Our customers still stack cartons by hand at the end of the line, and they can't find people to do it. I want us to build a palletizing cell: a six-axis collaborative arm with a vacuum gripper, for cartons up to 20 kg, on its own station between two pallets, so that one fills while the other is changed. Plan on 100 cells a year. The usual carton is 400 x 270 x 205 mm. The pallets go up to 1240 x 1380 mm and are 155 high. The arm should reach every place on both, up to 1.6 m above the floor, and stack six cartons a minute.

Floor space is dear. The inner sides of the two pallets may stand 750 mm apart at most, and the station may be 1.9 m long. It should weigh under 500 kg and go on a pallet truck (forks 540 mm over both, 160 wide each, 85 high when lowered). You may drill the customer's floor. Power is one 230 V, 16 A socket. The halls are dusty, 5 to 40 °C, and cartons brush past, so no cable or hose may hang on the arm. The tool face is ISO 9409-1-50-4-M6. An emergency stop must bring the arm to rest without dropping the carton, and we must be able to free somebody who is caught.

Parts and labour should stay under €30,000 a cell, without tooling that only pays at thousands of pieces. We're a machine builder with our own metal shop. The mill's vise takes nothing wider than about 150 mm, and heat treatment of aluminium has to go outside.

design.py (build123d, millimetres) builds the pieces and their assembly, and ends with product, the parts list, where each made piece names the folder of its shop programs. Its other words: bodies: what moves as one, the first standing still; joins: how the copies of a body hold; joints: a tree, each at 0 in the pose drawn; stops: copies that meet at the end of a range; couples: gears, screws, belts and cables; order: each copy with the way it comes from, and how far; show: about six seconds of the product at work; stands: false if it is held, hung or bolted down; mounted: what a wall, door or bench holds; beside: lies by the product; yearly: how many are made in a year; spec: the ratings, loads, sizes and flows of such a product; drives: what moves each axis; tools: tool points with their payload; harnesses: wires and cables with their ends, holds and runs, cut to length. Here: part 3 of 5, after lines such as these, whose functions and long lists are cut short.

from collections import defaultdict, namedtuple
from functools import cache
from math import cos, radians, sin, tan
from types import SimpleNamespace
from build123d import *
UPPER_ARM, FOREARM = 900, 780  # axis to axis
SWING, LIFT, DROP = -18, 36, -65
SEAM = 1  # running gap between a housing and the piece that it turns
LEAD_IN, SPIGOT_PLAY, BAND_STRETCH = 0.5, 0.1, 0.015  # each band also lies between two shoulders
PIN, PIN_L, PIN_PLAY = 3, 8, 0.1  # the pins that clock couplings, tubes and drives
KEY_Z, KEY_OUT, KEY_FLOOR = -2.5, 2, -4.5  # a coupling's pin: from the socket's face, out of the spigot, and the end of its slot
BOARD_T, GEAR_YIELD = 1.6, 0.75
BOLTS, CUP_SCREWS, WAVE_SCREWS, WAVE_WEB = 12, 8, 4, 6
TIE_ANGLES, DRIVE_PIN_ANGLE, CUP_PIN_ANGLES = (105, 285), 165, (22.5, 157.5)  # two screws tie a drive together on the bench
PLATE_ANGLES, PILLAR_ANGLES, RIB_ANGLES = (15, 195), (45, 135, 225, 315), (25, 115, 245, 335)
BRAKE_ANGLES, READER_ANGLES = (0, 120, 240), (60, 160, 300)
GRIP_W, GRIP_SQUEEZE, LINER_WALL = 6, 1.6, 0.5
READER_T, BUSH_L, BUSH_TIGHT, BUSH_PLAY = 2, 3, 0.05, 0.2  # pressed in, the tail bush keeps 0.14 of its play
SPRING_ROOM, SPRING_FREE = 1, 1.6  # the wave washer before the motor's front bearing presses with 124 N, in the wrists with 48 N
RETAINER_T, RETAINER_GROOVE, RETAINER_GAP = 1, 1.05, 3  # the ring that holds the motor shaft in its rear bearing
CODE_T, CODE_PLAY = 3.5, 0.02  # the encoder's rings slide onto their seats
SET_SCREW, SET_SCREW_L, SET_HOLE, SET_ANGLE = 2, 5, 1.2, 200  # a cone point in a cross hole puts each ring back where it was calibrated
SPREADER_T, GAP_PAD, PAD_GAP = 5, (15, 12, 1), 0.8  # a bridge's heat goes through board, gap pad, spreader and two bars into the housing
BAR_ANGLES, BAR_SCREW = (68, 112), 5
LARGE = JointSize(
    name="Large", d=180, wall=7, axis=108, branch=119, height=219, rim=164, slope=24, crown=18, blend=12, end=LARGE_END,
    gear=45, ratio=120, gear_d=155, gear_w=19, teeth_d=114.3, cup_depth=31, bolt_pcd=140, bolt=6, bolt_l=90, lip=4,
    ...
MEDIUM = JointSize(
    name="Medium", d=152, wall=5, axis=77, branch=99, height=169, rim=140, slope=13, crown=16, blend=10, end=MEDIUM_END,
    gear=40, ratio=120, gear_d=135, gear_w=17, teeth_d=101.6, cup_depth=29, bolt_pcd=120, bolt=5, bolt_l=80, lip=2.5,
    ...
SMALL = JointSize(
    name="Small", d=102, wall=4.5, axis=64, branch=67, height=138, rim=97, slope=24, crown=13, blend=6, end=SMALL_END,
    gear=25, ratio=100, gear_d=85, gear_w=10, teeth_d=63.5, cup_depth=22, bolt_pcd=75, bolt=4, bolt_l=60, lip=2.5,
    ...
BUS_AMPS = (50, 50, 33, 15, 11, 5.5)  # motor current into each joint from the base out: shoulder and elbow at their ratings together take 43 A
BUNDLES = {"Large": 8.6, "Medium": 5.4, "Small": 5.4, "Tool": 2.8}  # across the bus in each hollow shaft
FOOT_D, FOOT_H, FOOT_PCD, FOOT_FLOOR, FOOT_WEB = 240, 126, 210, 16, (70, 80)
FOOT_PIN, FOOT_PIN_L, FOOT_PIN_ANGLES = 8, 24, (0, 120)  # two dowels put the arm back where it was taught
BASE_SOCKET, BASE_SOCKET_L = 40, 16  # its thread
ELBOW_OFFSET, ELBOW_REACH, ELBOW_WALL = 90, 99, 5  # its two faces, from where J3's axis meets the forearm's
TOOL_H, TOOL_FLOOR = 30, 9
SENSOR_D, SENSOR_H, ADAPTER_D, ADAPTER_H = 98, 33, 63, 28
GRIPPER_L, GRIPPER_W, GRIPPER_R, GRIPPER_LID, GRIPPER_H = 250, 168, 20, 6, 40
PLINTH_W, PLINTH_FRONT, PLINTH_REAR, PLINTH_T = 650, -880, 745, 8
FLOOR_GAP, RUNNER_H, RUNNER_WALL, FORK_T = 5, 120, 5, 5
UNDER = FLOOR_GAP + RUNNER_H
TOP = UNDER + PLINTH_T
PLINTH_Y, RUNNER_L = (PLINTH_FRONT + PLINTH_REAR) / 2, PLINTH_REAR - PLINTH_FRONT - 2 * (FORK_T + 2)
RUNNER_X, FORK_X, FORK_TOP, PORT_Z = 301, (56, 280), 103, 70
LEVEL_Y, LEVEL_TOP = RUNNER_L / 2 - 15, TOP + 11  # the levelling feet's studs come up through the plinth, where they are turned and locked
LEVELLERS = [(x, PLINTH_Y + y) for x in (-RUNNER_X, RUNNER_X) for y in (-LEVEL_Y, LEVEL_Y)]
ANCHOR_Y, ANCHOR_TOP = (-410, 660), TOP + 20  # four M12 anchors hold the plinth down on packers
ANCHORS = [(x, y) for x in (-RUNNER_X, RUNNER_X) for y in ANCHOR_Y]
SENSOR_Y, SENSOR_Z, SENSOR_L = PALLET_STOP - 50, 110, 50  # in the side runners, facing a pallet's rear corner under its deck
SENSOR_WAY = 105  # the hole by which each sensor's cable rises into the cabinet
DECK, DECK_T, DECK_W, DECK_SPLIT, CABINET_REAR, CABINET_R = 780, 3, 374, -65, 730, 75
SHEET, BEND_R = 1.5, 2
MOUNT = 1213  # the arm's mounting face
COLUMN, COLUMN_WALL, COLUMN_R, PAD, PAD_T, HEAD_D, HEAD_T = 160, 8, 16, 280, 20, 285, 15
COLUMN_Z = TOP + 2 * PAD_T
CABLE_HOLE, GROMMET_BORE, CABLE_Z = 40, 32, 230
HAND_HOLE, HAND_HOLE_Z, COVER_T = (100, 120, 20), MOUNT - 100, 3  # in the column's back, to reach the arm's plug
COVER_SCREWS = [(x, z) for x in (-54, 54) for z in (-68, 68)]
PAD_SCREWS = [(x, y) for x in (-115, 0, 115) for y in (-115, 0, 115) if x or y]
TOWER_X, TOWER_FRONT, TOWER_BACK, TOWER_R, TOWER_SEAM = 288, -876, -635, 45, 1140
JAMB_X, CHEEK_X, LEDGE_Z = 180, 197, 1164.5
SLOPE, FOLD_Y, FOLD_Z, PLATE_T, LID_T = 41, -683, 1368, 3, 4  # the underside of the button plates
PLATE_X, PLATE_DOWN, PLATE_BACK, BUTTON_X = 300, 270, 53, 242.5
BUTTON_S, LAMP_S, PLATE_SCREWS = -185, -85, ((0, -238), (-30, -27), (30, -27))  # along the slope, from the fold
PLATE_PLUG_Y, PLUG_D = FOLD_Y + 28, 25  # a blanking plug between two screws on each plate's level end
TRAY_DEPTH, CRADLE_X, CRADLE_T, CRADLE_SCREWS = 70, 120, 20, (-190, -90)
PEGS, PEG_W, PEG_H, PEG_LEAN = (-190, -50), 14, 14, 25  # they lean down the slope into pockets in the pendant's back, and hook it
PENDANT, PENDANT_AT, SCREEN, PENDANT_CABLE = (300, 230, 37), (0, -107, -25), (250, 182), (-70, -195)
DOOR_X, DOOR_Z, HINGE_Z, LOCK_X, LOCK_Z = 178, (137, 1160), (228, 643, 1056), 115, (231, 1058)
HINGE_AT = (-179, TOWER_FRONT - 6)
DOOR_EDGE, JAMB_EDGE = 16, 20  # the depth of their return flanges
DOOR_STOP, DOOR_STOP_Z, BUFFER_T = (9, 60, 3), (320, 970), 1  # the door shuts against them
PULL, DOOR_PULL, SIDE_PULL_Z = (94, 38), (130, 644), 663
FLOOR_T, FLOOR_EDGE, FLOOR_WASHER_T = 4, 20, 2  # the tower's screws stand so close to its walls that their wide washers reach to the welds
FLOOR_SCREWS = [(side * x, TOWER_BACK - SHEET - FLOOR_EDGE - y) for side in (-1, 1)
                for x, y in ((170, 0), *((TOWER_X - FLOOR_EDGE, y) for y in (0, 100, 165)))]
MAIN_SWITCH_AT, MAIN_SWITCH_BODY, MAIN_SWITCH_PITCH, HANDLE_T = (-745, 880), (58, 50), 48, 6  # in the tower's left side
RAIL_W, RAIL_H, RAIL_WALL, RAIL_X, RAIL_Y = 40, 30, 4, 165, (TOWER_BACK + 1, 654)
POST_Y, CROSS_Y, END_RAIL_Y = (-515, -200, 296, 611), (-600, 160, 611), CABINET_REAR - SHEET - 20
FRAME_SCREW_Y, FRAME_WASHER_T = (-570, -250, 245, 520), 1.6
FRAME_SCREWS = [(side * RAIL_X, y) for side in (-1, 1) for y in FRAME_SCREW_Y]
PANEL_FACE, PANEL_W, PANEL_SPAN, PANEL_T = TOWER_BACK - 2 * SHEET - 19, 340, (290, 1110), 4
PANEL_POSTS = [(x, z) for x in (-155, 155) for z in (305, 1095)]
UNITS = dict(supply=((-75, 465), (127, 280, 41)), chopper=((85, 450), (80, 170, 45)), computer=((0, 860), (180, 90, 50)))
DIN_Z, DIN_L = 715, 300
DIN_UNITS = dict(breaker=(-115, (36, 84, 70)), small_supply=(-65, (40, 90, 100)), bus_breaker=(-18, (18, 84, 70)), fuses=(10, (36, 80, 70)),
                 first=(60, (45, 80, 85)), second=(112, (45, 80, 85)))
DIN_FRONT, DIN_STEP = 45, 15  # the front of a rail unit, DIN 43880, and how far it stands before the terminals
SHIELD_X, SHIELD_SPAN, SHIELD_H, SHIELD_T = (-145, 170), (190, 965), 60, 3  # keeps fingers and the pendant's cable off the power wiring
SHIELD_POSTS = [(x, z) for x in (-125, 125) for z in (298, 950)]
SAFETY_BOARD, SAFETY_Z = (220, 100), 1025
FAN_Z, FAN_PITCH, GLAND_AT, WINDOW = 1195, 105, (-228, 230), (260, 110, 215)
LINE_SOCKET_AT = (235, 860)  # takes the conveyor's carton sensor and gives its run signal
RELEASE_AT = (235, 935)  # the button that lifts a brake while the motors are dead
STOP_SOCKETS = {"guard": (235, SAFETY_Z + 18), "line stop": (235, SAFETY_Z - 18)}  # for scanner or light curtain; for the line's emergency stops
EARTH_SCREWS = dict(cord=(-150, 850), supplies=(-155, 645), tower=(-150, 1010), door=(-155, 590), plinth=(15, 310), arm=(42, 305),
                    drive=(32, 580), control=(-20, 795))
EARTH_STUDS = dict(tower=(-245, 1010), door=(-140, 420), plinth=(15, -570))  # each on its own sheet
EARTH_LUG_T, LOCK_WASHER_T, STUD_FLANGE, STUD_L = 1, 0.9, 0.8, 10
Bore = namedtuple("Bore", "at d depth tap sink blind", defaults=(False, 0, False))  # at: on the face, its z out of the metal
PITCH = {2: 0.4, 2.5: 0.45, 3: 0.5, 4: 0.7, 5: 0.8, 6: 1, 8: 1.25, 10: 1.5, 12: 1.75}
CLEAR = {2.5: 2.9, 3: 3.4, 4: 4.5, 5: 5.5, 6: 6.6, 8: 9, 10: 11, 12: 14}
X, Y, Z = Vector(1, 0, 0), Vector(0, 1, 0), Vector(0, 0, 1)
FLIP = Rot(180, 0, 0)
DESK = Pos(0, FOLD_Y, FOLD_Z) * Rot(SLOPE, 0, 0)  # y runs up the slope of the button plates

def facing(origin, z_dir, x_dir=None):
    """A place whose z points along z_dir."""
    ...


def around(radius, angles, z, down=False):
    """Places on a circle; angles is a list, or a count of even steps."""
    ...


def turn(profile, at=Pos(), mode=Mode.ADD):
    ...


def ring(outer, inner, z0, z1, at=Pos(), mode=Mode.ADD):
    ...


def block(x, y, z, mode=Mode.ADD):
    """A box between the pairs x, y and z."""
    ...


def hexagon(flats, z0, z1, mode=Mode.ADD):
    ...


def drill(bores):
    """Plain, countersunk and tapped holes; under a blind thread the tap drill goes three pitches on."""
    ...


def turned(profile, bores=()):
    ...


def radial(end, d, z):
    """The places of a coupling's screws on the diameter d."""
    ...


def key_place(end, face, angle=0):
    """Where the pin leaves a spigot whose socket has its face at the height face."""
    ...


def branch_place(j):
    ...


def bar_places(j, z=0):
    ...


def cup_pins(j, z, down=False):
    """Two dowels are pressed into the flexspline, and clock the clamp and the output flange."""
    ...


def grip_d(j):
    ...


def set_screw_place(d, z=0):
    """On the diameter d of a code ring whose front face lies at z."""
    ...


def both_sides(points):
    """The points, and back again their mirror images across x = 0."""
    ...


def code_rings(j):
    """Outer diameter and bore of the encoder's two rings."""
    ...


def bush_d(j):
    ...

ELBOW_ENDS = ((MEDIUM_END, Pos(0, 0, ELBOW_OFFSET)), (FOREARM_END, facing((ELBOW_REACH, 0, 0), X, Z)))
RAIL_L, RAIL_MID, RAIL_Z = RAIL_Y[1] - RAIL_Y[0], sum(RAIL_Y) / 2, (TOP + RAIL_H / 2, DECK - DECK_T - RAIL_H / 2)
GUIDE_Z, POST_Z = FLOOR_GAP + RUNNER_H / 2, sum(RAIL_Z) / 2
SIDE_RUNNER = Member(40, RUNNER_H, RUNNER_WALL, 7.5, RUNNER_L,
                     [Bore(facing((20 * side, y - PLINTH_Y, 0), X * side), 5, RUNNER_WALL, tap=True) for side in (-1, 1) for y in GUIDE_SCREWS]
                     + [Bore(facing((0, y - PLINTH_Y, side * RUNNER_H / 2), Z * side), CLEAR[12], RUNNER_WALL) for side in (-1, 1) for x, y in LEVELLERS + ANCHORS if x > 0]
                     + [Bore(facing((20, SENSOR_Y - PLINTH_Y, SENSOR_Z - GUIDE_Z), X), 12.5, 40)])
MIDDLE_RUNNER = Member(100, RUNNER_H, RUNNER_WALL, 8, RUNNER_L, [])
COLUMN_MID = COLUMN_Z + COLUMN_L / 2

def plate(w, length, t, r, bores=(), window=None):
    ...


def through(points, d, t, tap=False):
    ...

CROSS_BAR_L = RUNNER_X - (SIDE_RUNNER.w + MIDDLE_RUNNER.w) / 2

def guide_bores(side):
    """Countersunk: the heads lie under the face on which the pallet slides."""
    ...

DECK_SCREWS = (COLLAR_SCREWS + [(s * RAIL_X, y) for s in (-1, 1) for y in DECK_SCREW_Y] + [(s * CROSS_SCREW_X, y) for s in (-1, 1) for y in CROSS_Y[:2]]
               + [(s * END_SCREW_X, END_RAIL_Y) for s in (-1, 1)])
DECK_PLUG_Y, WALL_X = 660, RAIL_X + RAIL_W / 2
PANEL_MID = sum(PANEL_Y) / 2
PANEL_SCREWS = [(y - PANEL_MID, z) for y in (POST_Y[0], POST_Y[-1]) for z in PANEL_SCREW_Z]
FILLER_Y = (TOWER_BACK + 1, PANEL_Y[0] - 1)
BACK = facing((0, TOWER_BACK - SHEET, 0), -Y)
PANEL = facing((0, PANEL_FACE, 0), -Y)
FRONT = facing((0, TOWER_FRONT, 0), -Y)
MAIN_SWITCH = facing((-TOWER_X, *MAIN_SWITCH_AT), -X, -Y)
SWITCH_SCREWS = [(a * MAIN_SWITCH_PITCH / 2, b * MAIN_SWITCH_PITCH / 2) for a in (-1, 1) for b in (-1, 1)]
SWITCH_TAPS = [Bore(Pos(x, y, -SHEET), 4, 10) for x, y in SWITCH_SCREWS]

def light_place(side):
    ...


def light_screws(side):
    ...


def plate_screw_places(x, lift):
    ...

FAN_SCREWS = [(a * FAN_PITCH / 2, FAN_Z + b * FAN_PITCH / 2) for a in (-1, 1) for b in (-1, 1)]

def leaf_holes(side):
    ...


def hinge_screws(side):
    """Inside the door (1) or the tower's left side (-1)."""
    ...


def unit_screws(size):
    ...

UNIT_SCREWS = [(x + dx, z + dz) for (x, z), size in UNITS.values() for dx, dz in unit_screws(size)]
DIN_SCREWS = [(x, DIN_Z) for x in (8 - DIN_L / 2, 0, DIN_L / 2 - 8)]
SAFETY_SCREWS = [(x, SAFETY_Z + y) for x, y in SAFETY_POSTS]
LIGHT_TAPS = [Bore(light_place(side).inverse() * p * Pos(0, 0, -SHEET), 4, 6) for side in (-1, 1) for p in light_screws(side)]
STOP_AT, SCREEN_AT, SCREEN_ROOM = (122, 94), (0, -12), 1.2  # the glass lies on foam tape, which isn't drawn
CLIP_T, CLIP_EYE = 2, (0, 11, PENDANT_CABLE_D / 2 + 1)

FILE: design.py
def make_line_socket():
    """M12 A-coded panel socket, IEC 61076-2-101, on an M16 x 1.5 thread."""
    with BuildPart() as socket:
        turn([(0, -9), (16, -9), (16, 0), (15, 0), (15, 13, LEAD_IN), (12, 13), (12, 5), (8, 5), (8, 12), (0, 12)])
        hexagon(19, 0, 3)
    return socket.part


def make_bridging_plug():
    """M12 plug that joins pins 1 and 2, and 3 and 4, of a stop socket that isn't in use."""
    return turned([(0, 12.5), (8.2, 12.5), (8.2, 6), (12, 6), (12, 13), (15, 13), (15, 40, 2), (0, 40)])


def make_plug(d, t):
    """Blanking plug for a hole of d in a wall of t."""
    return turned([(0, 1.5), (d + 5, 1.5, 1), (d + 5, 0), (d - 0.2, 0), (d - 0.2, -t - 0.05), (d + 1, -t - 0.05), (d - 1, -t - 4), (d - 3, -t - 4), (d - 3, 0), (0, 0)])


def make_grommet(d, t, bore):
    return turned([(bore, 2, 1), (d + 6, 2, 1), (d + 6, 0), (d, 0), (d, -t), (d + 6, -t), (d + 6, -t - 2, 1), (bore, -t - 2, 1)])


def make_levelling_foot():
    with BuildPart() as foot:
        turn([(0, 0), (38, 0), (38, 4, 1), (12, 4), (12, LEVEL_TOP, 1), (0, LEVEL_TOP)])
        hexagon(6, LEVEL_TOP - 8, LEVEL_TOP, Mode.SUBTRACT)
    return foot.part


def make_gland():
    with BuildPart() as gland:
        turn([(0, -9), (20, -9), (20, 0), (23, 0), (23, 24, 0, 5), (0, 24)])
        hexagon(24, 0, 4)
        hexagon(24, 8, 17)
        ring(8.5, 0, -9, 24, mode=Mode.SUBTRACT)
    return gland.part


def make_base_socket():
    """M40 panel socket; it comes through the foot's web from below."""
    d = BASE_SOCKET
    with BuildPart() as socket:
        turn([(0, BASE_SOCKET_L), (d, BASE_SOCKET_L), (d, -22), (d - 4, -22), (d - 4, -6), (d - 8, -6), (d - 8, -21), (0, -21)])
        hexagon(d + 6, -4, 0)
    return socket.part


def make_pallet_sensor():
    with BuildPart() as sensor:
        ring(12, 0, -SENSOR_L, 0)
        hexagon(17, 0, 4)
    return sensor.part


def make_fan():
    """Frame and wheel are drawn in one, without the filter mat"""
    with BuildPart() as fan:
        add(plate(120, 120, 25, 6, through([(x, z - FAN_Z) for x, z in FAN_SCREWS], 4, 25)))
        ring(114, 44, 0, 25, mode=Mode.SUBTRACT)
        with Locations(*[p * Rot(35, 0, 0) for p in around(39, 7, 12.5)]):
            Box(39, 22, 1.5)
    return fan.part


def make_unit(size):
    """An enclosed unit with mounting ears and cooling ribs."""
    w, h, d = size
    with BuildPart() as unit:
        add(plate(w, h + 28, 2, 3, through(unit_screws(size), CLEAR[4], 2)))
        block((-w / 2, w / 2), (-h / 2, h / 2), (2, d))
        with Locations((0, 0, d)), GridLocations(12, 1, int(w / 12) - 1, 1):
            Box(5, h - 24, 8, mode=Mode.SUBTRACT)
    return unit.part


def make_din_rail():
    """EN 60715 top-hat rail, 35 x 7.5."""
    half = [(13.5, 0), (13.5, 6.5), (17.5, 6.5), (17.5, 7.5), (12.5, 7.5), (12.5, 1)]
    with BuildPart() as din:
        with BuildSketch(Plane.YZ):
            Polygon(*half, *[(-y, z) for y, z in half[::-1]], align=None)
        extrude(amount=DIN_L / 2, both=True)
        drill(through([(x, 0) for x, _ in DIN_SCREWS], CLEAR[4], 1))
    return din.part


def make_din_unit(size, lever=False):
    """A unit that snaps onto the rail, with terminal shoulders above and below; its lever is drawn in one with it"""
    w, h, d = size
    with BuildPart() as unit:
        block((-w / 2, w / 2), (-h / 2, h / 2), (4.5, d - DIN_STEP))
        block((-w / 2, w / 2), (-DIN_FRONT / 2, DIN_FRONT / 2), (d - DIN_STEP, d))
        if lever:
            block((3 - w / 2, w / 2 - 3), (2, 8), (d, d + 7))
        block((-w, w), (-17.55, 17.55), (6.45, 7.5), Mode.SUBTRACT)
        block((-w, w), (-16.9, 16.9), (0, 7), Mode.SUBTRACT)
    return unit.part


def make_tie_mount():
    with BuildPart() as mount:
        block((-10, 10), (-10, 10), (0, 1.5))
        block((-5, 5), (-5, 5), (1.5, 5))
        block((-2.6, 2.6), (-6, 6), (1.5, 3.5), Mode.SUBTRACT)
    return mount.part


# ---------------------------------------------------------------- standard fasteners
HEADS = {2.5: (4.5, 2), 3: (5.5, 2.5), 4: (7, 3), 5: (8.5, 4), 6: (10, 5), 8: (13, 6), 10: (16, 8), 12: (18, 10)}  # across, key


def make_screw(standard, d, length):
    across, key = HEADS[d]
    head = {"ISO4762": [(d, 0), (across, 0), (across, d, d / 10), (0, d)],
            "ISO7380": [(d, 0), (1.9 * d, 0), (1.9 * d, 0.08 * d), (1.6 * d, 0.34 * d), (0.9 * d, 0.55 * d), (0, 0.55 * d)],
            "ISO10642": [(d, -0.62 * d), (2.24 * d, 0), (0, 0)]}[standard]
    with BuildPart() as screw:
        turn([(0, -length), (d, -length, d / 10), *head])
        hexagon(key if standard == "ISO4762" else 0.62 * d, head[-1][1] - 0.45 * d, head[-1][1], Mode.SUBTRACT)
    return screw.part


def make_nut(d, flats, height):
    """A nut, or a standoff that is tapped right through."""
    with BuildPart() as nut:
        hexagon(flats, 0, height)
        Hole(d / 2)
    return nut.part


def make_standoff(length, d=3):
    """Hexagon standoff with a stud below z = 0."""
    with BuildPart() as standoff:
        hexagon({3: 5.5, 5: 8}[d], 0, length)
        ring(d, 0, -6, 0)
        drill([Bore(Pos(0, 0, length), d, d + 4)])
    return standoff.part


def make_dowel(d, length):
    return turned([(0, 0), (d, 0, d / 10), (d, length, d / 10), (0, length)])


# ---------------------------------------------------------------- where the axes lie
SHOULDER = Pos(0, 0, MOUNT + FOOT_H + SEAM + LARGE.axis) * Rot(0, 0, SWING)
UPPER = SHOULDER * Pos(0, LARGE.branch + SEAM + LARGE.axis, 0) * Rot(0, -LIFT, 0)
FORE = UPPER * Pos(UPPER_ARM, -MEDIUM.axis - SEAM - ELBOW_OFFSET, 0) * Rot(0, LIFT - DROP, 0)
WRIST_STEP = SMALL.axis + SEAM + SMALL.branch
WRIST = FORE * Pos(FOREARM, WRIST_STEP, 0) * Rot(0, DROP, 0)
ELBOW = FORE * facing((0, 0, 0), Y)
FOOT = Pos(0, 0, MOUNT)

Axle = namedtuple("Axle", "name size housing socket holder output travel")  # holder, output: the bodies of the housing and of the output flange
J1_AT = SHOULDER * facing((0, 0, -LARGE.axis), Z, Y)
J2_AT = UPPER * facing((0, -LARGE.axis, 0), Y, X)
J3_AT = UPPER * facing((UPPER_ARM, -MEDIUM.axis, 0), Y, -X)
J4_AT = FORE * facing((FOREARM, SMALL.axis, 0), -Y, -X)
J5_AT = WRIST * facing((SMALL.axis, 0, 0), -X, -Y)
J6_AT = WRIST * facing((WRIST_STEP, 0, -SMALL.axis), Z, -X)
TOOL = Pos(J6_AT.position) * Pos(0, 0, -SEAM - TOOL_H)
GRIPPER = TOOL * Pos(0, 0, -SENSOR_H - ADAPTER_H - GRIPPER_LID - GRIPPER_H)


def span(half, off):
    return [-half - off, half - off]


AXLES = [Axle("base", LARGE, J1_AT, FOOT * Pos(0, 0, FOOT_H), "shoulder", "station", span(175, SWING - 75)),  # its gap lies over the tower
         Axle("shoulder", LARGE, J2_AT, J1_AT * branch_place(LARGE), "upper arm", "shoulder", span(175, 90 - LIFT)),
         Axle("elbow", MEDIUM, J3_AT, ELBOW * ELBOW_ENDS[0][1], "upper arm", "forearm", span(160, LIFT - DROP)),
         Axle("wrist 1", SMALL, J4_AT, J5_AT * branch_place(SMALL), "forearm", "first wrist", span(175, -DROP)),
         Axle("wrist 2", SMALL, J5_AT, J6_AT * branch_place(SMALL), "first wrist", "second wrist", span(175, 90)),
         Axle("wrist 3", SMALL, J6_AT, TOOL * Pos(0, 0, TOOL_H), "second wrist", "hand", span(175, 0))]
LINKS = ["station", "shoulder", "upper arm", "forearm", "first wrist", "second wrist", "hand"]

# ---------------------------------------------------------------- the parts list, the place of each copy, its joins and its step
WHITE, GREY, BLACK, BLUE = "#e6e6e4 paint", "#d9dad8 paint", "#2a2a2a paint", "#2c3590 rubber"
DARK, BRIGHT = "#464646 paint", "aluminium"
ALLOY, STEEL, SHEET_STEEL = "aluminium 6061-T6", "mild steel S235", "steel DC01"
pieces, places, joins, order = {}, defaultdict(list), [], []
bodies = defaultdict(list, station=[])


def made(name, material, finish):
    pieces[name] = {"folder": name.lower().replace(" ", "_"), "material": material, "finish": finish}
    return name


def bought(name, what, material, finish, grams, **more):
    pieces[name] = {"bought": what, "material": material, "finish": finish, "grams": round(grams, 1), **more}
    return name


def thread(male, d, at, length, pitch=None):
    """A thread from the place at, down its z."""
    return {"male": male, "d": d, "pitch": pitch or PITCH[d], "from": spot(at), "to": spot(at, 0, 0, -length)}


def spot(at, *point):
    return [round(c, 3) for c in (at * Pos(*point)).position]


def way(at, direction=Z):
    return [round(c, 6) for c in (at * Pos(direction)).position - at.position]


def steel_grams(outer, inner, width, density=7.8):
    return 0.7854 * (outer ** 2 - inner ** 2) * width * density / 1000


def copy(piece, body, at):
    places[piece].append(at)
    bodies[body].append(name := f"{piece}-{len(places[piece])}")
    return name

class Bench:
    """The steps of the whole product, or of a group that is built aside."""

    def __init__(self, body, name=None):
        self.body, self.name, self.steps = body, name, [] if name else order

    def step(self, names, direction, travel, via=()):
        straight = {"from": list(direction), "travel": travel}
        self.steps.append({"put": names} | ({"path": [[c * travel for c in direction], *map(list, via)]} if via else straight))

    def put(self, piece, at, direction, travel=60, body=None, **joined):
        """One copy, coming from direction; each keyword is a kind of join, with the copy or copies at its other side."""
        name = copy(piece, body or self.body, at)
        self.step([name], direction, travel) if direction else self.steps.append({"put": [name], "in_place": "opened"})
        for kind, others in joined.items():
            joins.extend([name, other, kind] for other in ([others] if isinstance(others, str) else others))
        return name

    def take(self, group, direction, travel):
        self.steps.append({"group": group.name, "steps": group.steps})
        self.step(["@" + group.name], direction, travel)

    def fit(self, piece, ats, travel, body=None, via=()):
        """Copies that each come down their own z, after the moves via; those that lie alike share a step."""
        rows = defaultdict(list)
        for at in ats:
            rows[tuple(round(c, 5) + 0.0 for c in way(at))].append(copy(piece, body or self.body, at))
        for direction, names in rows.items():
            self.step(names, direction, travel, via)
        return [name for names in rows.values() for name in names]

    def screws(self, standard, d, length, ats, body=None, via=()):
        """Cap screws are 12.9 and countersunk ones 10.9; in arm and column all are set with threadlocker, which the joins leave out"""
        name = {"ISO4762": "Cap screw", "ISO7380": "Button screw", "ISO10642": "Countersunk screw"}[standard] + f" M{d}x{length}"
        pieces[name] = {"bought": f"{standard} M{d}x{length}"} | ({"finish": "stainless steel"} if standard == "ISO7380" else {})
        return self.fit(name, ats, length + 5, body, via)

    def standoffs(self, name, length, ats, d=3):
        threads = [thread(True, d, Pos(), 6), thread(False, d, Pos(0, 0, length), d + 4)]
        return self.fit(bought(name, f"hexagon standoff M{d} x {length:g}, male-female", "steel", "zinc steel", 0.1 * (d - 1) * length, threads=threads), ats, 20)

    def pin(self, at, *into, size=(PIN, PIN_L)):
        """A dowel that stands on the place at, pressed in down its z."""
        name = "Pin {}x{}".format(*size)
        pieces[name] = {"bought": "ISO2338 {}x{}".format(*size)}
        return self.put(name, at, way(at), size[1] + 5, press=into)

    def nut(self, name, d, pitch, height, at, via=()):
        nut = bought(name, f"panel nut M{d} x {pitch}", "brass", "nickel", d / 3, threads=[thread(False, d, Pos(0, 0, height), height, pitch)])
        return self.fit(nut, [at], 40, via=via)[0]


cell = Bench("station")
named, mounts, studs = {}, {}, {}  # copies that the wiring and the joints refer to


def stick(bench, name, on, at, via=()):
    """A tie mount; the bundle runs along its x."""
    mount = bench.fit(bought("Tie mount", "adhesive cable tie mount 20 x 20", "PA6", "white plastic", 1), [at], 20, via=via)[0]
    joins.append([mount, on, "glue"])
    mounts[name] = mount, at


def lock_washers(bench, faces, via=()):
    """A washer over the earth lug on each face; gives the places of the heads or nuts."""
    lugs = [face * Pos(0, 0, EARTH_LUG_T) for face in faces]
    bench.fit(bought("Earth lock washer", "spring lock washer DIN 127 B4", "steel", "zinc steel", 0.2), lugs, 15, via=via)
    return [lug * Pos(0, 0, LOCK_WASHER_T) for lug in lugs]


def earth_stud(bench, key, sheet, face, via=(), flip=Rot()):
    at = face * Pos(*EARTH_STUDS[key], 0) * flip
    piece = bought("Earth stud", f"weld stud M4 x {STUD_L}", "steel", "copper", 1.1, threads=[thread(True, 4, Pos(0, 0, STUD_L), STUD_L - STUD_FLANGE)])
    studs[key] = stud, seat = bench.fit(piece, [at], 20, via=via)[0], at * Pos(0, 0, STUD_FLANGE)
    joins.append([stud, sheet, "weld"])
    pieces["Earth nut"] = {"bought": "ISO4032 M4"}
    bench.fit("Earth nut", lock_washers(bench, [seat], via), 15, via=via)


def mount_frame():
    """The cabinet's frame is MIG welded in a jig of its own, coated, and bolted to the finished plinth."""
    bench, rails, crosses = Bench("station", "cabinet frame"), [], []
    for side in (-1, 1):
        high = bench.put(made("Top rail", STEEL, GREY), Pos(side * RAIL_X, RAIL_MID, RAIL_Z[1]), X * side, weld=crosses)
        crosses = crosses or [bench.put(made("Cross rail", STEEL, GREY), Pos(0, y, RAIL_Z[1]) * Rot(0, 0, 90), Z, weld=high) for y in CROSS_Y]
        posts = [bench.put(made("Post", STEEL, GREY), Pos(side * RAIL_X, y, POST_Z) * Rot(0, 0, 90 - 90 * side) * Rot(90, 0, 0), -Z, weld=high) for y in POST_Y]
        low = bench.put(made("Bottom rail", STEEL, GREY), Pos(side * RAIL_X, RAIL_MID, RAIL_Z[0]), -Z, weld=posts)
        bench.put(made("Filler", SHEET_STEEL, GREY), facing((side * WALL_X, sum(FILLER_Y) / 2, POST_Z), X * side), X * side, weld=[low, high])
        rails += [low, high]
    shell = bench.put(made("End shell", SHEET_STEEL, GREY), Pos(), Y, 120, weld=rails)
    bench.put(made("End rail", STEEL, GREY), Pos(0, END_RAIL_Y, RAIL_Z[1]) * Rot(0, 0, 90), Z, weld=shell)
    cell.take(bench, Z, 60)
    pieces["Frame washer"] = {"bought": "ISO7089 M8"}
    for side in (-1, 1):
        seats, via = [Pos(x, y, TOP + RAIL_H) for x, y in FRAME_SCREWS if x * side > 0], [X * -side * 60, Z * 700]
        cell.fit("Frame washer", seats, 20, via=via)
        cell.screws("ISO4762", 8, 40, [seat * Pos(0, 0, FRAME_WASHER_T) for seat in seats], via=via)


def build_plinth():
    """The plinth is MIG welded in a jig; the column's pad, its highest part, is then tapped and faced, and the whole is coated."""
    top = cell.put(made("Plinth plate", STEEL, DARK), Pos(0, PLINTH_Y, UNDER), Z)
    middle = cell.put(made("Middle runner", STEEL, DARK), Pos(0, PLINTH_Y, GUIDE_Z), -Z, weld=top)
    runners = [middle]
    for side in (-1, 1):
        runner = cell.put(made("Side runner", STEEL, DARK), Pos(side * RUNNER_X, PLINTH_Y, GUIDE_Z), -Z, weld=top)
        runners.append(runner)
        for end in (-1, 1):
            at = Pos(side * RUNNER_X, PLINTH_Y + end * LEVEL_Y, FLOOR_GAP + SIDE_RUNNER.wall)
            cell.put(made("Foot block", STEEL, DARK), at, Y * end, weld=runner)
            cell.put(made("Cross bar", STEEL, DARK), Pos(side * (MIDDLE_RUNNER.w + CROSS_BAR_L) / 2, end * 110, UNDER - PAD_T), -Z, 130, weld=[top, middle, runner])
    forks = [cell.put(made("Fork plate", STEEL, DARK), Pos(0, PLINTH_Y, 0) * Rot(0, 0, a) * facing((0, -RUNNER_L / 2, 0), -Y), way(Rot(0, 0, a), -Y), weld=runners)
             for a in (0, 180)]
    cell.put(made("Column pad", STEEL, DARK), Pos(0, 0, TOP), Z, weld=top)
    mount_frame()
    foot = bought("Levelling foot", f"levelling foot M12 x {LEVEL_TOP - 4}, pad 38, hexagon socket in the stud", "steel", "zinc steel", 140,
                  threads=[thread(True, 12, Pos(0, 0, LEVEL_TOP), LEVEL_TOP - 4)])
    cell.step([copy(foot, "station", Pos(x, y, 0)) for x, y in LEVELLERS], -Z, LEVEL_TOP + 10)
    pieces["Foot lock nut"] = {"bought": "ISO4035 M12", "finish": "blackened steel"}
    cell.fit("Foot lock nut", [Pos(x, y, TOP) for x, y in LEVELLERS], 30)
    cell.put(bought("Port plug", "hole plug 45", "PA6", "#707070 plastic", 8), facing((0, PLINTH_FRONT + 2, PORT_Z), -Y), -Y, snap=forks[0])
    sensor = bought("Pallet sensor", "photoelectric sensor M12, 24 V 0.5 W, PNP", "brass", "nickel", 30, threads=[thread(True, 12, Pos(), SENSOR_L, 1)])
    grommet = bought("Grommet", f"rubber grommet {CABLE_HOLE} x {PLINTH_T}, bore {GROMMET_BORE}", "rubber EPDM", "black rubber", 9)
    for side, hand, guide in ((-1, "left", "Left pallet guide"), (1, "right", "Pallet guide")):
        cell.put(sensor, facing((side * (RUNNER_X + SIDE_RUNNER.w / 2), SENSOR_Y, SENSOR_Z), X * side), X * side)
        cell.nut("Sensor nut", 12, 1, 4, facing((side * (RUNNER_X - SIDE_RUNNER.w / 2), SENSOR_Y, SENSOR_Z), X * -side), [Z * -150])
        cell.put(made(guide, "structural steel S355", DARK), Pos(), X * side)
        cell.screws("ISO10642", 5, 12, [bore.at * Pos(0, 0, -0.2) for bore in guide_bores(side)])
        cell.fit(grommet, [Pos(side * SENSOR_WAY, SENSOR_Y, TOP)], 60, via=[Z * 700])
        stick(cell, hand + " 0", top, Pos(side * WALL_X, SENSOR_Y, UNDER) * FLIP, [Z * -150])
        for k, y in enumerate(POST_Y[:-1]):
            post = f"Post-{k + 1 + len(POST_Y) * (side > 0)}"
            stick(cell, f"{hand} {3 - k}", post, facing((side * (WALL_X - RAIL_W), y, CABLE_Z), X * -side), [Y * 60, Z * 700])
    earth_stud(cell, "plinth", top, Pos(0, 0, TOP), [Z * 700])
    stick(cell, "arm", top, Pos(40, -380, TOP) * Rot(0, 0, 90), [Z * 700])


def anchor_plinth():
    """On site: the cell is levelled on its feet, packed at the anchors and drawn down. The rods are drawn down to the floor only"""
    pieces.update({"Anchor washer": {"bought": "ISO7089 M12"}, "Anchor nut": {"bought": "ISO4032 M12"}})
    packer = bought("Anchor packer", f"pack of steel shim washers 14 x 38, {FLOOR_GAP} thick", "steel", "zinc steel", 38)
    rod = bought("Floor anchor", "bonded anchor rod M12, set 110 deep", "steel", "zinc steel", 190, threads=[thread(True, 12, Pos(0, 0, ANCHOR_TOP), ANCHOR_TOP)])
    named["floor"] = [cell.put(packer, Pos(x, y, 0), X * (x / RUNNER_X), 100) for x, y in ANCHORS]
    named["floor"] += cell.fit(rod, [Pos(x, y, 0) for x, y in ANCHORS], ANCHOR_TOP)
    cell.fit("Anchor washer", [Pos(x, y, TOP) for x, y in ANCHORS], 40)
    cell.fit("Anchor nut", [Pos(x, y, TOP + 2.5) for x, y in ANCHORS], 40)


def build_column():
    """Both ends are drilled and faced after welding."""
    bench = Bench("station", "column")
    tube = bench.put(made("Column", STEEL, BLACK), Pos(0, 0, COLUMN_MID) * Rot(90, 0, 0), Z)
    bench.put(made("Column duct", SHEET_STEEL, BLACK), Pos(), Z, 450, weld=tube)
    for half in around(0, 2, DECK - DECK_T - PLINTH_T):
        bench.put(made("Column collar", STEEL, BLACK), half, way(half, (X + Y).normalized()), 150, weld=tube)
    bench.put(made("Column foot", STEEL, BLACK), Pos(0, 0, COLUMN_Z) * FLIP, -Z, weld=tube)
    head = bench.put(made("Head plate", STEEL, BLACK), Pos(0, 0, MOUNT - HEAD_T), Z, weld=tube)
    pieces["Foot dowel"] = {"bought": f"ISO2338 {FOOT_PIN}x{FOOT_PIN_L}"}
    for place in around(FOOT_PCD / 2, FOOT_PIN_ANGLES, MOUNT - HEAD_T):
        bench.put("Foot dowel", place, Z, press=head)
    bench.put("Grommet", facing((0, -COLUMN / 2, CABLE_Z), -Y), -Y)
    cell.take(bench, Z, 700)
    for side in (-1, 1):
        cell.screws("ISO4762", 12, 35, [Pos(x, y, COLUMN_Z) for x, y in PAD_SCREWS if side * (x or y) > 0], via=[X * side * 400])


def build_tower():
    """The tower's shell is TIG stitched, ground and coated before it is bolted down."""
    bench = Bench("station", "tower")
    floor = bench.put(made("Tower floor", STEEL, GREY), Pos(0, 0, TOP), Z)
    back = bench.put(made("Tower back", SHEET_STEEL, GREY), BACK, Y, weld=floor)
    earth_stud(bench, "tower", back, BACK * Pos(0, 0, SHEET), [Y * -260])
    tray = bench.put(made("Tray", SHEET_STEEL, GREY), Pos(), -Y, weld=back)
    for side, hand in ((-1, "Left"), (1, "Right")):
        inner = bench.put(made("Inner cheek", SHEET_STEEL, GREY), facing((side * (CHEEK_X + SHEET / 2) - SHEET / 2, 0, 0), X), X * side, weld=[tray, back])
        bench.put(made(hand + " tower side", SHEET_STEEL, GREY), Pos(), X * side, 150, weld=[floor, back])
        cheek = bench.put(made(hand + " cheek", SHEET_STEEL, GREY), Pos(), X * side, 150, weld=[inner, back])
        bench.put(made("Cheek lid", STEEL, GREY), Pos(side * BUTTON_X, 0, 0), Z, weld=[inner, cheek])
    for z in DOOR_STOP_Z:
        at = FRONT * Pos(JAMB_X - DOOR_STOP[0] / 2, z, -JAMB_EDGE)
        stop = bench.put(made("Door stop", STEEL, GREY), at, -Y, weld="Right tower side-1")
        bench.put(bought("Door buffer", "adhesive rubber pad 8 x 40 x 1", "rubber EPDM", "black rubber", 0.4), at * Pos(0, 0, DOOR_STOP[2]), -Y, glue=stop)
    light = bought("Light bar", "LED signal bar 430 mm, 24 V 5 W, opal lens", "PC", "#fff1d2 plastic", 260, threads=[thread(False, 4, b.at, b.depth) for b in LIGHT_TAPS])
    for side in (-1, 1):
        bench.step([copy(light, "station", light_place(side))], way(light_place(side), -Z), 20, [Y * 30, X * side * -230, Y * -150])
        bench.screws("ISO7380", 4, 8, light_screws(side))
    cell.take(bench, -Y, 300)
    washer = bought("Tower washer", f"large washer ISO 7093 M8, 24 x {FLOOR_WASHER_T}", "steel", "zinc steel", 6)
    for side in (-1, 1):
        seats, from_door = [Pos(x, y, TOP + FLOOR_T) for x, y in FLOOR_SCREWS if side * x > 0], [X * side * -150, Y * -300]
        cell.fit(washer, seats, 20, via=from_door)
        cell.screws("ISO4762", 8, 16, [seat * Pos(0, 0, FLOOR_WASHER_T) for seat in seats], via=from_door)


def fit_switches():
    """The main switch and the brake release are worked from outside, with the door shut."""
    body = bought("Main switch", "two-pole switch disconnector 230 V 25 A for front mounting, with terminal shrouds", "PA6", "black plastic", 130,
                  threads=[thread(False, 4, b.at, b.depth) for b in SWITCH_TAPS])
    cell.step([copy(body, "station", MAIN_SWITCH)], X, 200, [Y * -200])
    what = "red and yellow handle of a main switch, for a padlock"
    cell.step([copy(bought("Main switch plate", what, "PC", "yellow plastic", 25), "station", MAIN_SWITCH),
               copy(bought("Main switch knob", what, "PC", "red plastic", 20), "main switch", MAIN_SWITCH)], -X, 40)
    cell.screws("ISO7380", 4, 16, [MAIN_SWITCH * Pos(x, y, HANDLE_T) for x, y in SWITCH_SCREWS])
    button = bought("Brake release button", "flush push button 22 mm with two make contacts, 48 V DC 3 A", "stainless steel", "stainless steel", 40,
                    threads=[thread(True, 22, Pos(), 35, 1)])
    cell.put(button, BACK * Pos(*RELEASE_AT, 0) * FLIP, Y)
    cell.nut("Button nut", 22, 1, 4, BACK * Pos(*RELEASE_AT, SHEET), [X * -150, Y * -260])


def build_electrics():
    spacer = bought("Panel spacer", "hexagon standoff M5 x 15, tapped through", "steel", "zinc steel", 5, threads=[thread(False, 5, Pos(0, 0, 15), 15)])
    cell.fit(spacer, [BACK * Pos(x, z, SHEET) for x, z in PANEL_POSTS], 250)
    for side in (-1, 1):
        cell.screws("ISO7380", 5, 8, [BACK * Pos(x, z, 0) * FLIP for x, z in PANEL_POSTS if side * x > 0], via=[X * side * -40, Y * 250, X * side * 200])
    fan_threads = [thread(False, 4, Pos(x, z - FAN_Z, 25), 25) for x, z in FAN_SCREWS]
    fan = copy(bought("Fan", "filter fan 120 x 25, 24 V 3 W, M4 inserts", "PBT-GF30", "black plastic", 170, threads=fan_threads), "station", BACK * Pos(0, FAN_Z, SHEET))
    cell.step([fan], -Y, 20, [Z * -200, Y * -260])
    cell.screws("ISO7380", 4, 10, [BACK * Pos(x, z, 0) * FLIP for x, z in FAN_SCREWS])
    gland = bought("Mains gland", "cable gland M20 x 1.5", "PA6", "grey plastic", 12, threads=[thread(True, 20, Pos(), 9, 1.5)])
    cell.put(gland, BACK * Pos(*GLAND_AT, 0) * FLIP, Y)
    cell.nut("Gland nut", 20, 1.5, 4, BACK * Pos(*GLAND_AT, SHEET), [X * 150, Y * -260])
    line = bought("Line socket", "M12 panel socket, 4 pins, with leads", "brass", "nickel", 18, threads=[thread(True, 16, Pos(), 9, 1.5)])
    cell.put(line, BACK * Pos(*LINE_SOCKET_AT, 0) * FLIP, Y)
    cell.nut("Line socket nut", 16, 1.5, 4, BACK * Pos(*LINE_SOCKET_AT, SHEET), [X * -150, Y * -260])
    stop = bought("Stop socket", "M12 panel socket, 8 pins, with leads", "brass", "nickel", 20, threads=[thread(True, 16, Pos(), 9, 1.5), thread(False, 12, Pos(0, 0, 13), 8, 1)])
    bridge = bought("Bridging plug", "M12 bridging plug, 8 pins", "brass", "nickel", 14, threads=[thread(True, 12, Pos(0, 0, 13), 7, 1)])
    for x, z in STOP_SOCKETS.values():
        cell.put(stop, BACK * Pos(x, z, 0) * FLIP, Y)
        cell.nut("Line socket nut", 16, 1.5, 4, BACK * Pos(x, z, SHEET), [X * -150, Y * -260])
        cell.put(bridge, BACK * Pos(x, z, 0) * FLIP, Y)
    for name, x, z in (("cord low", -228, 520), ("cord high", -228, 720), ("left 4", -188, 520), ("left 5", -188, 900), ("right 4", 188, 520), ("right 5", 188, 900),
                       ("release", 262, 740), ("mains", -215, 900)):
        stick(cell, name, "Tower back-1", BACK * Pos(x, z, SHEET) * Rot(0, 0, 90), [X * -x, Y * -260])
    bench = Bench("station", "electrical panel")
    bench.put(made("Electrical panel", "galvanised steel DX51D", "zinc steel"), PANEL * Pos(0, 0, -PANEL_T), -Y)
    for key, name, what, grams in (("supply", "Drive supply", "enclosed power supply with its own fan, 230 V to 48 V 62.5 A, 3000 W, shuts off in overload", 2200),
                                   ("chopper", "Brake chopper", "brake chopper with braking resistor, 48 V 300 W, 3 kW for a second", 800),
                                   ("computer", "Motion computer", "fanless motion computer 24 V 25 W, with CAN, Ethernet and fused 24 V inputs and outputs", 900)):
        bench.put(bought(name, what, "aluminium", BRIGHT, grams), PANEL * Pos(*UNITS[key][0], 0), -Y)
    bench.screws("ISO7380", 4, 6, [PANEL * Pos(x, z, 2) for x, z in UNIT_SCREWS])
    din = bench.put(bought("DIN rail", "top-hat rail 35 x 7.5, 300 long", "steel", "zinc steel", 100), PANEL * Pos(0, DIN_Z, 0), -Y)
    bench.screws("ISO7380", 4, 6, [PANEL * Pos(x, z, 1) for x, z in DIN_SCREWS])
    contactor = ("Contactor", "two-pole DC contactor 48 V 80 A, coil 24 V 4 W, with mirror contact", 380)
    for key, name, what, grams in (("breaker", "Breaker", "two-pole leakage and circuit breaker 230 V 16 A 30 mA", 220),
                                   ("small_supply", "Control supply", "rail power supply 230 V to 24 V, limited to 3.8 A, 92 W", 500),
                                   ("bus_breaker", "Bus breaker", f"circuit breaker 48 V DC {BUS_AMPS[0]} A, curve C", 110), ("first", *contactor), ("second", *contactor),
                                   ("fuses", "Fuse holder", "two-way rail fuse holder 48 V DC with two slow 3 A fuses", 110)):
        bench.put(bought(name, what, "PC V0", "light grey plastic", grams), PANEL * Pos(DIN_UNITS[key][0], DIN_Z, 0), -Y, snap=din)
    bench.standoffs("Safety board standoff", 12, [PANEL * Pos(x, z, 0) for x, z in SAFETY_SCREWS])
    bench.put(made("Safety board", "FR4", "green"), PANEL * Pos(0, SAFETY_Z, 12), -Y)
    bench.screws("ISO7380", 3, 6, [PANEL * Pos(x, z, 12 + BOARD_T) for x, z in SAFETY_SCREWS])
    bench.standoffs("Shield post", SHIELD_H, [PANEL * Pos(x, z, 0) for x, z in SHIELD_POSTS], 5)
    heads = lock_washers(bench, [PANEL * Pos(*p, 0) for p in EARTH_SCREWS.values()], [Y * -100])
    named["earth"] = dict(zip(EARTH_SCREWS, bench.screws("ISO7380", 4, 6, heads)))
    for name, x, z in (("power", -115, 890), ("first", 110, 860), ("second", 134, 860), ("can high", 156, 780), ("can low", 156, 440),
                       ("rails high", 17, 530), ("rails low", 17, 400)):
        stick(bench, name, "Electrical panel-1", PANEL * Pos(x, z, 0) * Rot(0, 0, 90))
    cell.take(bench, -Y, 300)
    named["panel"] = cell.screws("ISO7380", 5, 10, [PANEL * Pos(x, z, 0) for x, z in PANEL_POSTS], via=[Y * -260])[-1]
    cell.put(made("Panel shield", "PC V0", "clear"), PANEL * Pos(0, 0, SHIELD_H), -Y, 200)
    cell.screws("ISO7380", 5, 10, [PANEL * Pos(x, z, SHIELD_H + SHIELD_T) for x, z in SHIELD_POSTS], via=[Y * -150])


def blanking_plug():
    return bought("Deck plug", f"hole plug {PLUG_D}", "PA6", "light grey plastic", 3)


def build_desk():
    for side, hand in ((-1, "Left"), (1, "Right")):
        bench = Bench("station", hand.lower() + " buttons")
        cover = bench.put(made(hand + " button plate", STEEL, "#6f6e6c paint"), Pos(), Z)
        bench.put(blanking_plug(), Pos(side * BUTTON_X, PLATE_PLUG_Y, FOLD_Z + PLATE_T), Z, snap=cover)
        threads = [thread(True, 22, Pos(), 35, 1)]
        for s, piece in ((BUTTON_S, bought("Pallet button", "flush push button 22 mm, 24 V 1 A", "stainless steel", "stainless steel", 35, threads=threads)),
                         (LAMP_S, bought("Pallet lamp", "LED pilot lamp 22 mm, 24 V 0.5 W", "PC", "white plastic", 20, threads=threads))):
            bench.put(piece, DESK * Pos(side * BUTTON_X, s, PLATE_T), way(DESK))
            bench.nut("Button nut", 22, 1, 4, DESK * Pos(side * BUTTON_X, s, 0) * FLIP)
        cell.take(bench, way(DESK), 80)
        cell.screws("ISO7380", 4, 8, plate_screw_places(side * BUTTON_X, PLATE_T))
        cell.put(made("Cradle", "acetal (POM)", "white plastic"), DESK * facing((side * CRADLE_X - CRADLE_T / 2, 0, 0), X), way(DESK), 100)
        seats = [DESK * Pos(side * CRADLE_X, s, -TRAY_DEPTH - SHEET) * FLIP for s in CRADLE_SCREWS]
        from_door = [Z * -20, Y * -30, Z * -200, Y * -300]
        if side > 0:
            cell.fit(bought("Cable clip", "P-clip 6.5 x 12 for M5", "PA6", "black plastic", 1.5), seats[:1], 17, via=from_door)
            seats[0] *= Pos(0, 0, CLIP_T)
        cell.screws("ISO7380", 5, 16, seats, via=from_door)
    cell.put(bought("Tray grommet", "split rubber grommet 25 x 1.5, bore 8", "rubber EPDM", "black rubber", 4), DESK * Pos(*PENDANT_CABLE, -TRAY_DEPTH), way(DESK))
    what, at = "teach pendant 12.1 inch, 24 V 12 W, with two-channel emergency stop and enabling switch", DESK * Pos(*PENDANT_AT)
    parts = [copy(bought("Pendant", what, "PC-ABS", "#cfd0cf plastic", 1400), "station", at),
             copy(bought("Pendant screen", what, "glass", "#eef2fa plastic", 250), "station", at * Pos(*SCREEN_AT, PENDANT[2])),
             copy(bought("Stop button", what, "PC", "#e03a34 plastic", 30), "station", at * Pos(*STOP_AT, PENDANT[2]))]
    cell.step(parts, way(DESK * Rot(PEG_LEAN, 0, 0)), 80)
    joins.extend([parts[0], f"Cradle-{k}", "rests"] for k in (1, 2))


def pull():
    return bought("Pull", "recessed snap-in pull 94 x 38", "ABS", "black plastic", 14)


def hang_door():
    bench, what = Bench("door", "door"), "quarter-turn cabinet lock 22 mm"
    door = bench.put(made("Door", SHEET_STEEL, GREY), Pos(), -Y)
    bench.put(pull(), FRONT * Pos(*DOOR_PULL, 0) * Rot(0, 0, 90), -Y, snap=door)
    earth_stud(bench, "door", door, FRONT * Pos(0, 0, -SHEET), flip=FLIP)
    for z, body in zip(LOCK_Z, ("lower lock", "upper lock")):
        at = FRONT * Pos(LOCK_X, z, 0)
        bench.step([copy(bought("Lock housing", what, "zinc", "chrome", 35, threads=[thread(True, 22, Pos(), 20.3, 1)]), "door", at),
                    copy(bought("Lock insert", what, "zinc", "chrome", 22, threads=[thread(False, 5, Pos(0, 0, -23.2) * FLIP, 12)]), body, at)], -Y, 40)
        bench.nut("Button nut", 22, 1, 4, at * Pos(0, 0, -SHEET) * FLIP)
        bench.put(bought("Lock tongue", "tongue for a quarter-turn lock", "steel", "zinc steel", 36), at, Y, 20, body)
        bench.screws("ISO7380", 5, 8, [at * Pos(0, 0, -23.4) * FLIP], body)
    for z in HINGE_Z:
        bench.step([copy(bought(name, "surface hinge 40 x 42, tapped M4 from behind", "zinc", GREY, 36, threads=[thread(False, 4, p, 5.2) for p in leaf_holes(side)]),
                         body, Pos(*HINGE_AT, z)) for name, body, side in (("Frame leaf", "station", -1), ("Door leaf", "door", 1))], -Y, 30)
    bench.screws("ISO7380", 4, 6, hinge_screws(1))
    cell.take(bench, -Y, 80)
    cell.steps[-1]["turn"] = {"at": [DOOR_X, TOWER_FRONT, 0], "axis": [0, 0, 1], "angle": 35}  # the tongues hook behind the jamb
    named["door"] = cell.screws("ISO7380", 4, 6, hinge_screws(-1))[-1]


def build_deck():
    cell.put(made("Front deck", STEEL, BLACK), Pos(0, 0, DECK - DECK_T), -Y, 600)
    rear = cell.put(made("Rear deck", STEEL, BLACK), Pos(0, 0, DECK - DECK_T), Y, 820)
    for side in (-1, 1):
        cell.screws("ISO7380", 4, 8, [Pos(x, y, DECK) for x, y in DECK_SCREWS if side * x > 0], via=[X * side * 250])
    cell.put(blanking_plug(), Pos(0, DECK_PLUG_Y, DECK), Z, snap=rear)


def close_station():
    cover = facing((0, COLUMN / 2, HAND_HOLE_Z), Y)
    cell.put(made("Column cover", STEEL, BLACK), cover, Y)
    cell.screws("ISO7380", 5, 10, [cover * Pos(x, z, COVER_T) for x, z in COVER_SCREWS])
    for side in (-1, 1):
        at = facing((side * WALL_X, PANEL_MID, 0), X * side, Y * side)
        panel = cell.put(made("Side panel", SHEET_STEEL, GREY), at, X * side)
        cell.screws("ISO7380", 4, 6, [at * Pos(*p, SHEET) for p in PANEL_SCREWS])
        cell.put(pull(), at * Pos(0, SIDE_PULL_Z, SHEET), X * side, snap=panel)


def fit_code_ring(bench, a, side, z, body):
    """One set screw holds the ring, so that it comes off when brake or seal is changed."""
    (d, bore), at = code_rings(a.size)[side], a.housing * Pos(0, 0, z)
    code = bought(f"{'Small' if a.size is SMALL else 'Large'} {side} code ring", f"magnetic encoder ring {d}, bore {bore:.0f}, absolute, hub tapped M{SET_SCREW}",
                  "steel", "blackened steel", steel_grams(d, bore, CODE_T, 6), threads=[thread(False, SET_SCREW, set_screw_place(d), (d - bore) / 2)])
    bench.put(code, at, way(at), body=body)
    screw = bought("Code ring set screw", f"cone point set screw M{SET_SCREW} x {SET_SCREW_L}, ISO 4027", "steel", "blackened steel", 0.1,
                   threads=[thread(True, SET_SCREW, Pos(0, 0, SET_SCREW_L - 0.4), SET_SCREW_L - 0.8)])
    bench.fit(screw, [at * set_screw_place(bore - CODE_PLAY)], 20, body)


def build_motor(a):
    """Carrier, stator, shaft, front plate, wave generator and brake. Only the bearings' inner rings are pressed.

    The rear bearing takes the wave generator's thrust both ways: both of its rings lie between shoulders."""
    j, at, n, rotor = a.size, a.housing, a.size.name, a.name + " rotor"
    rear, front, shared = way(at), way(at, -Z), "Small" if a.size is SMALL else "Large"
    spindle = Bench(rotor, a.name + " shaft")
    shaft = spindle.put(made(n + " motor shaft", "steel C45", "steel"), at, rear)
    motor = f"frameless servo motor {j.motor_d} x {j.stack}, 48 V, {j.torque} N m at {j.rpm} rpm, top speed {j.speed * j.ratio // 6} rpm, with thermistor"
    magnets = spindle.put(bought(n + " rotor", motor, "steel", "nickel", steel_grams(j.air_d, j.rotor_bore, j.stack, 7.4)), at, front, glue=shaft)

    def bearing(onto, place, size, z, side):
        what, grams = "thin section ball bearing {} x {} x {}".format(*size), steel_grams(size[1], size[0], size[2], 3)
        rings = [copy(bought(f"{shared} {place} bearing {ring} ring", what, "bearing steel", "ground steel", grams), body, at * Pos(0, 0, z))
                 for ring, body in (("inner", rotor), ("outer", a.holder))]
        onto.step(rings, side, 50)
        joins.append([rings[0], shaft, "press"])

    bearing(spindle, "front", j.front, j.front_z, front)
    lid = Bench(a.holder, a.name + " front plate")
    plate_copy = lid.put(made(n + " front plate", ALLOY, BRIGHT), at, front)
    seal = bought(shared + " shaft seal", f"rotary shaft seal {j.front[0]} x {j.front[1]} x {j.seal_w}, NBR", "rubber NBR", "black rubber", 4)
    lid.put(seal, at * Pos(0, 0, j.plate_z), front, press=plate_copy)
    what = "bearing preload wave spring washer {} x {} x {}, {} waves".format(*j.spring)
    spring = bought(shared + " wave washer", what, "spring steel", "blackened steel", steel_grams(*j.spring[:3]), flexible=True)
    lid.put(spring, at * Pos(0, 0, j.front_z - SPRING_ROOM), rear, 20)
    lid.take(spindle, rear, 40)
    bench = Bench(a.holder, a.name + " drive")
    carrier = bench.put(made(n + " motor carrier", ALLOY, BRIGHT), at, rear)
    stator = bench.put(bought(n + " stator", motor, "steel", "copper", steel_grams(j.motor_d, j.air_d, j.stack + j.overhang, 7)), at, front, 80, press=carrier)
    bench.take(lid, front, 120)
    bench.screws("ISO10642", 3, 8 if j is SMALL else 10, [at * p for p in around(j.bolt_pcd / 2, PLATE_ANGLES, j.plate_z + 0.2, down=True)])
    bearing(bench, "rear", j.rear, j.rear_z, rear)
    what = f"single-turn retaining ring for a {j.rear[0]} shaft, groove {j.groove} x {RETAINER_GROOVE}"
    retainer = bought(shared + " retaining ring", what, "spring steel", "blackened steel", steel_grams(1.1 * j.rear[0], j.groove, RETAINER_T), flexible=True)
    bench.put(retainer, at * Pos(0, 0, j.brake_z), rear, 40, rotor)
    wave = bench.put(bought(n + " wave generator", gear_name(j), "bearing steel", "bright steel", steel_grams(j.teeth_d - 3, j.wave_pcd, j.gear_w, 5)), at, front, body=rotor)
    bench.screws("ISO4762", j.wave_screw, j.wave_screw_l, [at * p for p in around(j.wave_pcd / 2, WAVE_SCREWS, j.wave_top - WAVE_WEB, down=True)], rotor)
    seal = bought(shared + " tube seal", "rotary shaft seal {} x {} x {}, NBR".format(*j.tube_seal), "rubber NBR", "black rubber", j.tube_seal[1] / 4)
    bench.put(seal, at * Pos(0, 0, j.hub_z), front, body=rotor, press=wave)
    what = f"spring-applied hollow brake {j.holds} N m, 48 V 8 W, {j.brake_d} x {j.brake_w}"
    brake = [copy(bought(n + " brake", what, "steel", "blackened steel", steel_grams(j.brake_d, j.hub_bore + 6, j.brake_w, 6)), a.holder, at),
             copy(bought(n + " brake disc", what, "steel", "grey steel", steel_grams(j.brake_d - 5, j.hub_bore, 3, 4)), rotor, at)]
    bench.step(brake, rear, 40)
    bench.screws("ISO4762", 3, 8, [at * p for p in around(j.post_r, BRAKE_ANGLES, j.brake_z + 3)])
    fit_code_ring(bench, a, "motor", j.ring_z, rotor)
    bench.standoffs(n + " reader post", j.reader_z - j.brake_z, [at * p * Rot(0, 0, 30) for p in around(j.post_r, READER_ANGLES, j.brake_z)])
    named[a.name] = SimpleNamespace(carrier=carrier, stator=stator, rotor=magnets, wave=wave, brake=brake[0])
    return bench


def gear_name(j):
    return f"strain wave reducer, high-torque hollow cup set {j.gear}, {j.ratio} to 1"


def build_drive(a):
    """Gear and output bearing go onto the motor on the bench. Their faces get flange sealant, which the joins leave out"""
    j, at, n, out = a.size, a.housing, a.size.name, a.socket * Pos(0, 0, SEAM)
    bench, rear, front = build_motor(a), way(at), way(at, -Z)
    own = named[a.name]
    bench.put(bought(n + " circular spline", gear_name(j), "cast iron", "grey steel", steel_grams(j.gear_d, j.teeth_d, j.gear_w, 7)), at, front, 100)
    bench.put(made(n + " gear case", *(("steel C45", "steel") if j is LARGE else (ALLOY, BRIGHT))), at, front, 100)
    quill = Bench(a.output, a.name + " hollow shaft")
    clamp = quill.put(made(n + " cup clamp", "steel C45", "steel"), out, front)
    own.tube = quill.put(made(n + " cable tube", "case-hardening steel 16MnCr5", "ground steel"), at, rear, press=clamp)
    own.cup = quill.put(bought(n + " flexspline", gear_name(j), "alloy steel", "bright steel", 0.3 * j.teeth_d ** 3 / 1000), out, front, 100)
    for place in cup_pins(j, j.clamp_z + j.clamp_t, down=True):
        quill.pin(out * place, own.cup, size=j.cup_pin)
    bench.take(quill, front, j.height)
    what = f"sealed crossed roller bearing for cup set {j.gear}, {j.cross_bore} x {j.gear_d} x {j.cross_w}"
    threads = [thread(False, j.ring_screw, p, j.cross_w) for p in around(j.ring_pcd / 2, j.ring_screws, j.cross_w)]
    rings = [copy(bought(n + " output bearing outer ring", what, "bearing steel", "ground steel", steel_grams(j.gear_d, j.cross_pitch, j.cross_w, 7)), a.holder, at),
             copy(bought(n + " output bearing inner ring", what, "bearing steel", "ground steel", steel_grams(j.cross_pitch, j.cross_bore, j.cross_w, 7), threads=threads),
                  a.output, out)]
    bench.step(rings, front, 50)
    seal = bought(n + " output seal", "rotary lip seal {} x {} x {} of the output bearing, NBR".format(*j.output_seal), "rubber NBR", "black rubber", j.cross_pitch / 15)
    bench.put(seal, at * Pos(0, 0, j.output_seal[2]) * FLIP, front, 20, press=rings[0])
    bench.screws("ISO4762", *j.tie_screw, [at * p for p in around(j.bolt_pcd / 2, TIE_ANGLES, j.tie_z, down=True)])
    bench.pin(at * around(j.bolt_pcd / 2, [DRIVE_PIN_ANGLE], j.ledge_z - 5)[0], own.carrier)
    return bench

def fit_cooled_board(bench, a, board):
    """The board is screwed under its spreader, and the spreader through two bars to the housing; their ends get heat paste."""
    j, at, rear, front = a.size, a.housing, way(a.housing), way(a.housing, -Z)
    top, cooled = at * Pos(0, 0, j.board_z + BOARD_T), Bench(a.holder, a.name + " board")
    spreader = cooled.put(made(j.name + " heat spreader", ALLOY, BRIGHT), top * Pos(0, 0, PAD_GAP), front)
    pad = bought("Gap pad", "self-adhesive insulating thermal gap pad {} x {} x {}, 5 W/mK".format(*GAP_PAD), "silicone", "grey rubber", 0.6)
    for x, y in both_sides(j.pads):
        cooled.put(pad, top * Pos(x, y, PAD_GAP - GAP_PAD[2]), front, 20, glue=spreader)
    seats = [top * Pos(x, y, 0) * FLIP for x, y in both_sides(j.pad_screws)]
    cooled.fit(bought("Spreader washer", f"insulating washer 3.2 x 7 x {PAD_GAP}", "PA6", "white plastic", 0.1), [p * Pos(0, 0, -PAD_GAP) for p in seats], 20)
    own = cooled.put(board, at * Pos(0, 0, j.board_z), front)
    cooled.screws("ISO7380", 3, 8, [p * Pos(0, 0, BOARD_T) for p in seats])
    bench.fit(made(j.name + " heat bar", ALLOY, BRIGHT), [at * p for p in bar_places(j, j.ledge_top)], 120)
    bench.take(cooled, rear, 60)
    bench.screws("ISO4762", BAR_SCREW, j.bar_screw_l, [top * p for p in bar_places(j, PAD_GAP + SPREADER_T)])
    return own


def build_joint(a):
    """The whole drive goes into the housing from the output side; encoder and board follow from behind."""
    j, at, n, out = a.size, a.housing, a.size.name, a.socket * Pos(0, 0, SEAM)
    rear, front, shared, bus = way(at), way(at, -Z), "Small" if a.size is SMALL else "Large", "Tool" if a.output == "hand" else n
    bench = Bench(a.holder, a.name + " joint")
    housing = bench.put(made(n + " housing", "aluminium A356", WHITE), at, rear)
    bench.take(build_drive(a), front, j.height)
    own = named[a.name]
    bench.screws("ISO4762", j.bolt, j.bolt_l, [at * p for p in around(j.bolt_pcd / 2, BOLTS, j.bolt + 0.4, down=True)])
    hub = Bench(a.output, a.name + " output flange")
    own.flange = hub.put(made(n + " output flange", "steel C45", "steel"), out, front)
    hub.pin(out * key_place(j.end, -SEAM) * Pos(0, 0, KEY_OUT - PIN_L), own.flange)
    bench.take(hub, front, 60)
    bench.screws("ISO4762", j.cup_screw, j.cup_screw_l, [out * p for p in around(j.boss_pcd / 2, CUP_SCREWS, -j.web, down=True)], a.output)
    bench.screws("ISO4762", j.ring_screw, j.ring_screw_l, [out * p for p in around(j.ring_pcd / 2, j.ring_screws, -j.web, down=True)], a.output)
    grip = bought(bus + " cable grip", f"split cable sealing insert {grip_d(j)} x {GRIP_W}, bore {BUNDLES[bus]}", "rubber NBR", "black rubber", 3)
    own.grip = bench.put(grip, out, front, 30, a.output, press=own.flange)
    bench.put(made(n + " cable liner", "PA6", "white plastic"), out * Pos(0, 0, GRIP_W), rear, j.height, a.output, glue=own.tube)
    fit_code_ring(bench, a, "output", j.output_ring_z, a.output)
    reader = bought(n + " encoder reader", f"dual magnetic encoder reader on a {2 * j.post_r:g} circle, 5 V 0.5 W", "FR4", "black plastic", 12)
    own.reader = bench.put(reader, at * Pos(0, 0, j.reader_z), rear)
    bush = bought(shared + " tail bush", f"flanged polymer bush {j.tube_d} x {bush_d(j)} x {BUSH_L}", "acetal (POM)", "grey plastic", 0.6)
    bench.put(bush, at * Pos(0, 0, j.reader_z), rear, press=own.reader)
    bench.screws("ISO7380", 3, 6, [at * p for p in around(j.post_r, READER_ANGLES, j.reader_z + READER_T)])
    bench.standoffs(n + " board pillar", j.board_z - j.ledge_top, [at * p * Rot(0, 0, 30) for p in around(j.bolt_pcd / 2, PILLAR_ANGLES, j.ledge_top)])
    board = made(n + " drive board", "FR4", "green")
    own.board = fit_cooled_board(bench, a, board) if j.bar else bench.put(board, at * Pos(0, 0, j.board_z), rear)
    grip = bought(bus + " board grip", f"split strain relief grommet {j.tube_d} x {BOARD_T}, bore {BUNDLES[bus]}", "rubber NBR", "black rubber", 2)
    own.top_grip = bench.put(grip, at * Pos(0, 0, j.board_z), rear, 20, press=own.board)
    own.posts = bench.standoffs(n + " cap post", j.cap_post, [at * p for p in around(j.bolt_pcd / 2, PILLAR_ANGLES, j.board_z + BOARD_T)])
    own.housing = housing
    return bench


bands = []  # they go onto their seats last, over the screws


def couple(end, socket, body, band):
    """The radial screws of one coupling, and its band."""
    bands.append((band, body, socket * Pos(0, 0, -end.depth)))
    return cell.screws("ISO10642", end.screw, end.length, [socket * p for p in radial(end, end.seat - 0.4, -end.depth / 2)], body)[-1]


def slide_ring(a, direction):
    cell.put(made(a.size.name + " slide ring", "PTFE", "white plastic"), a.socket * Pos(0, 0, a.size.end.nose), direction, 30, a.output)


def couple_output(a):
    named[a.name].last = couple(a.size.end, a.socket, a.output, a.size.name + " band")


def mount_by_output(a):
    """A joint whose output flange goes into what is already there."""
    slide_ring(a, way(a.socket))
    cell.take(build_joint(a), way(a.socket), 60)
    couple_output(a)
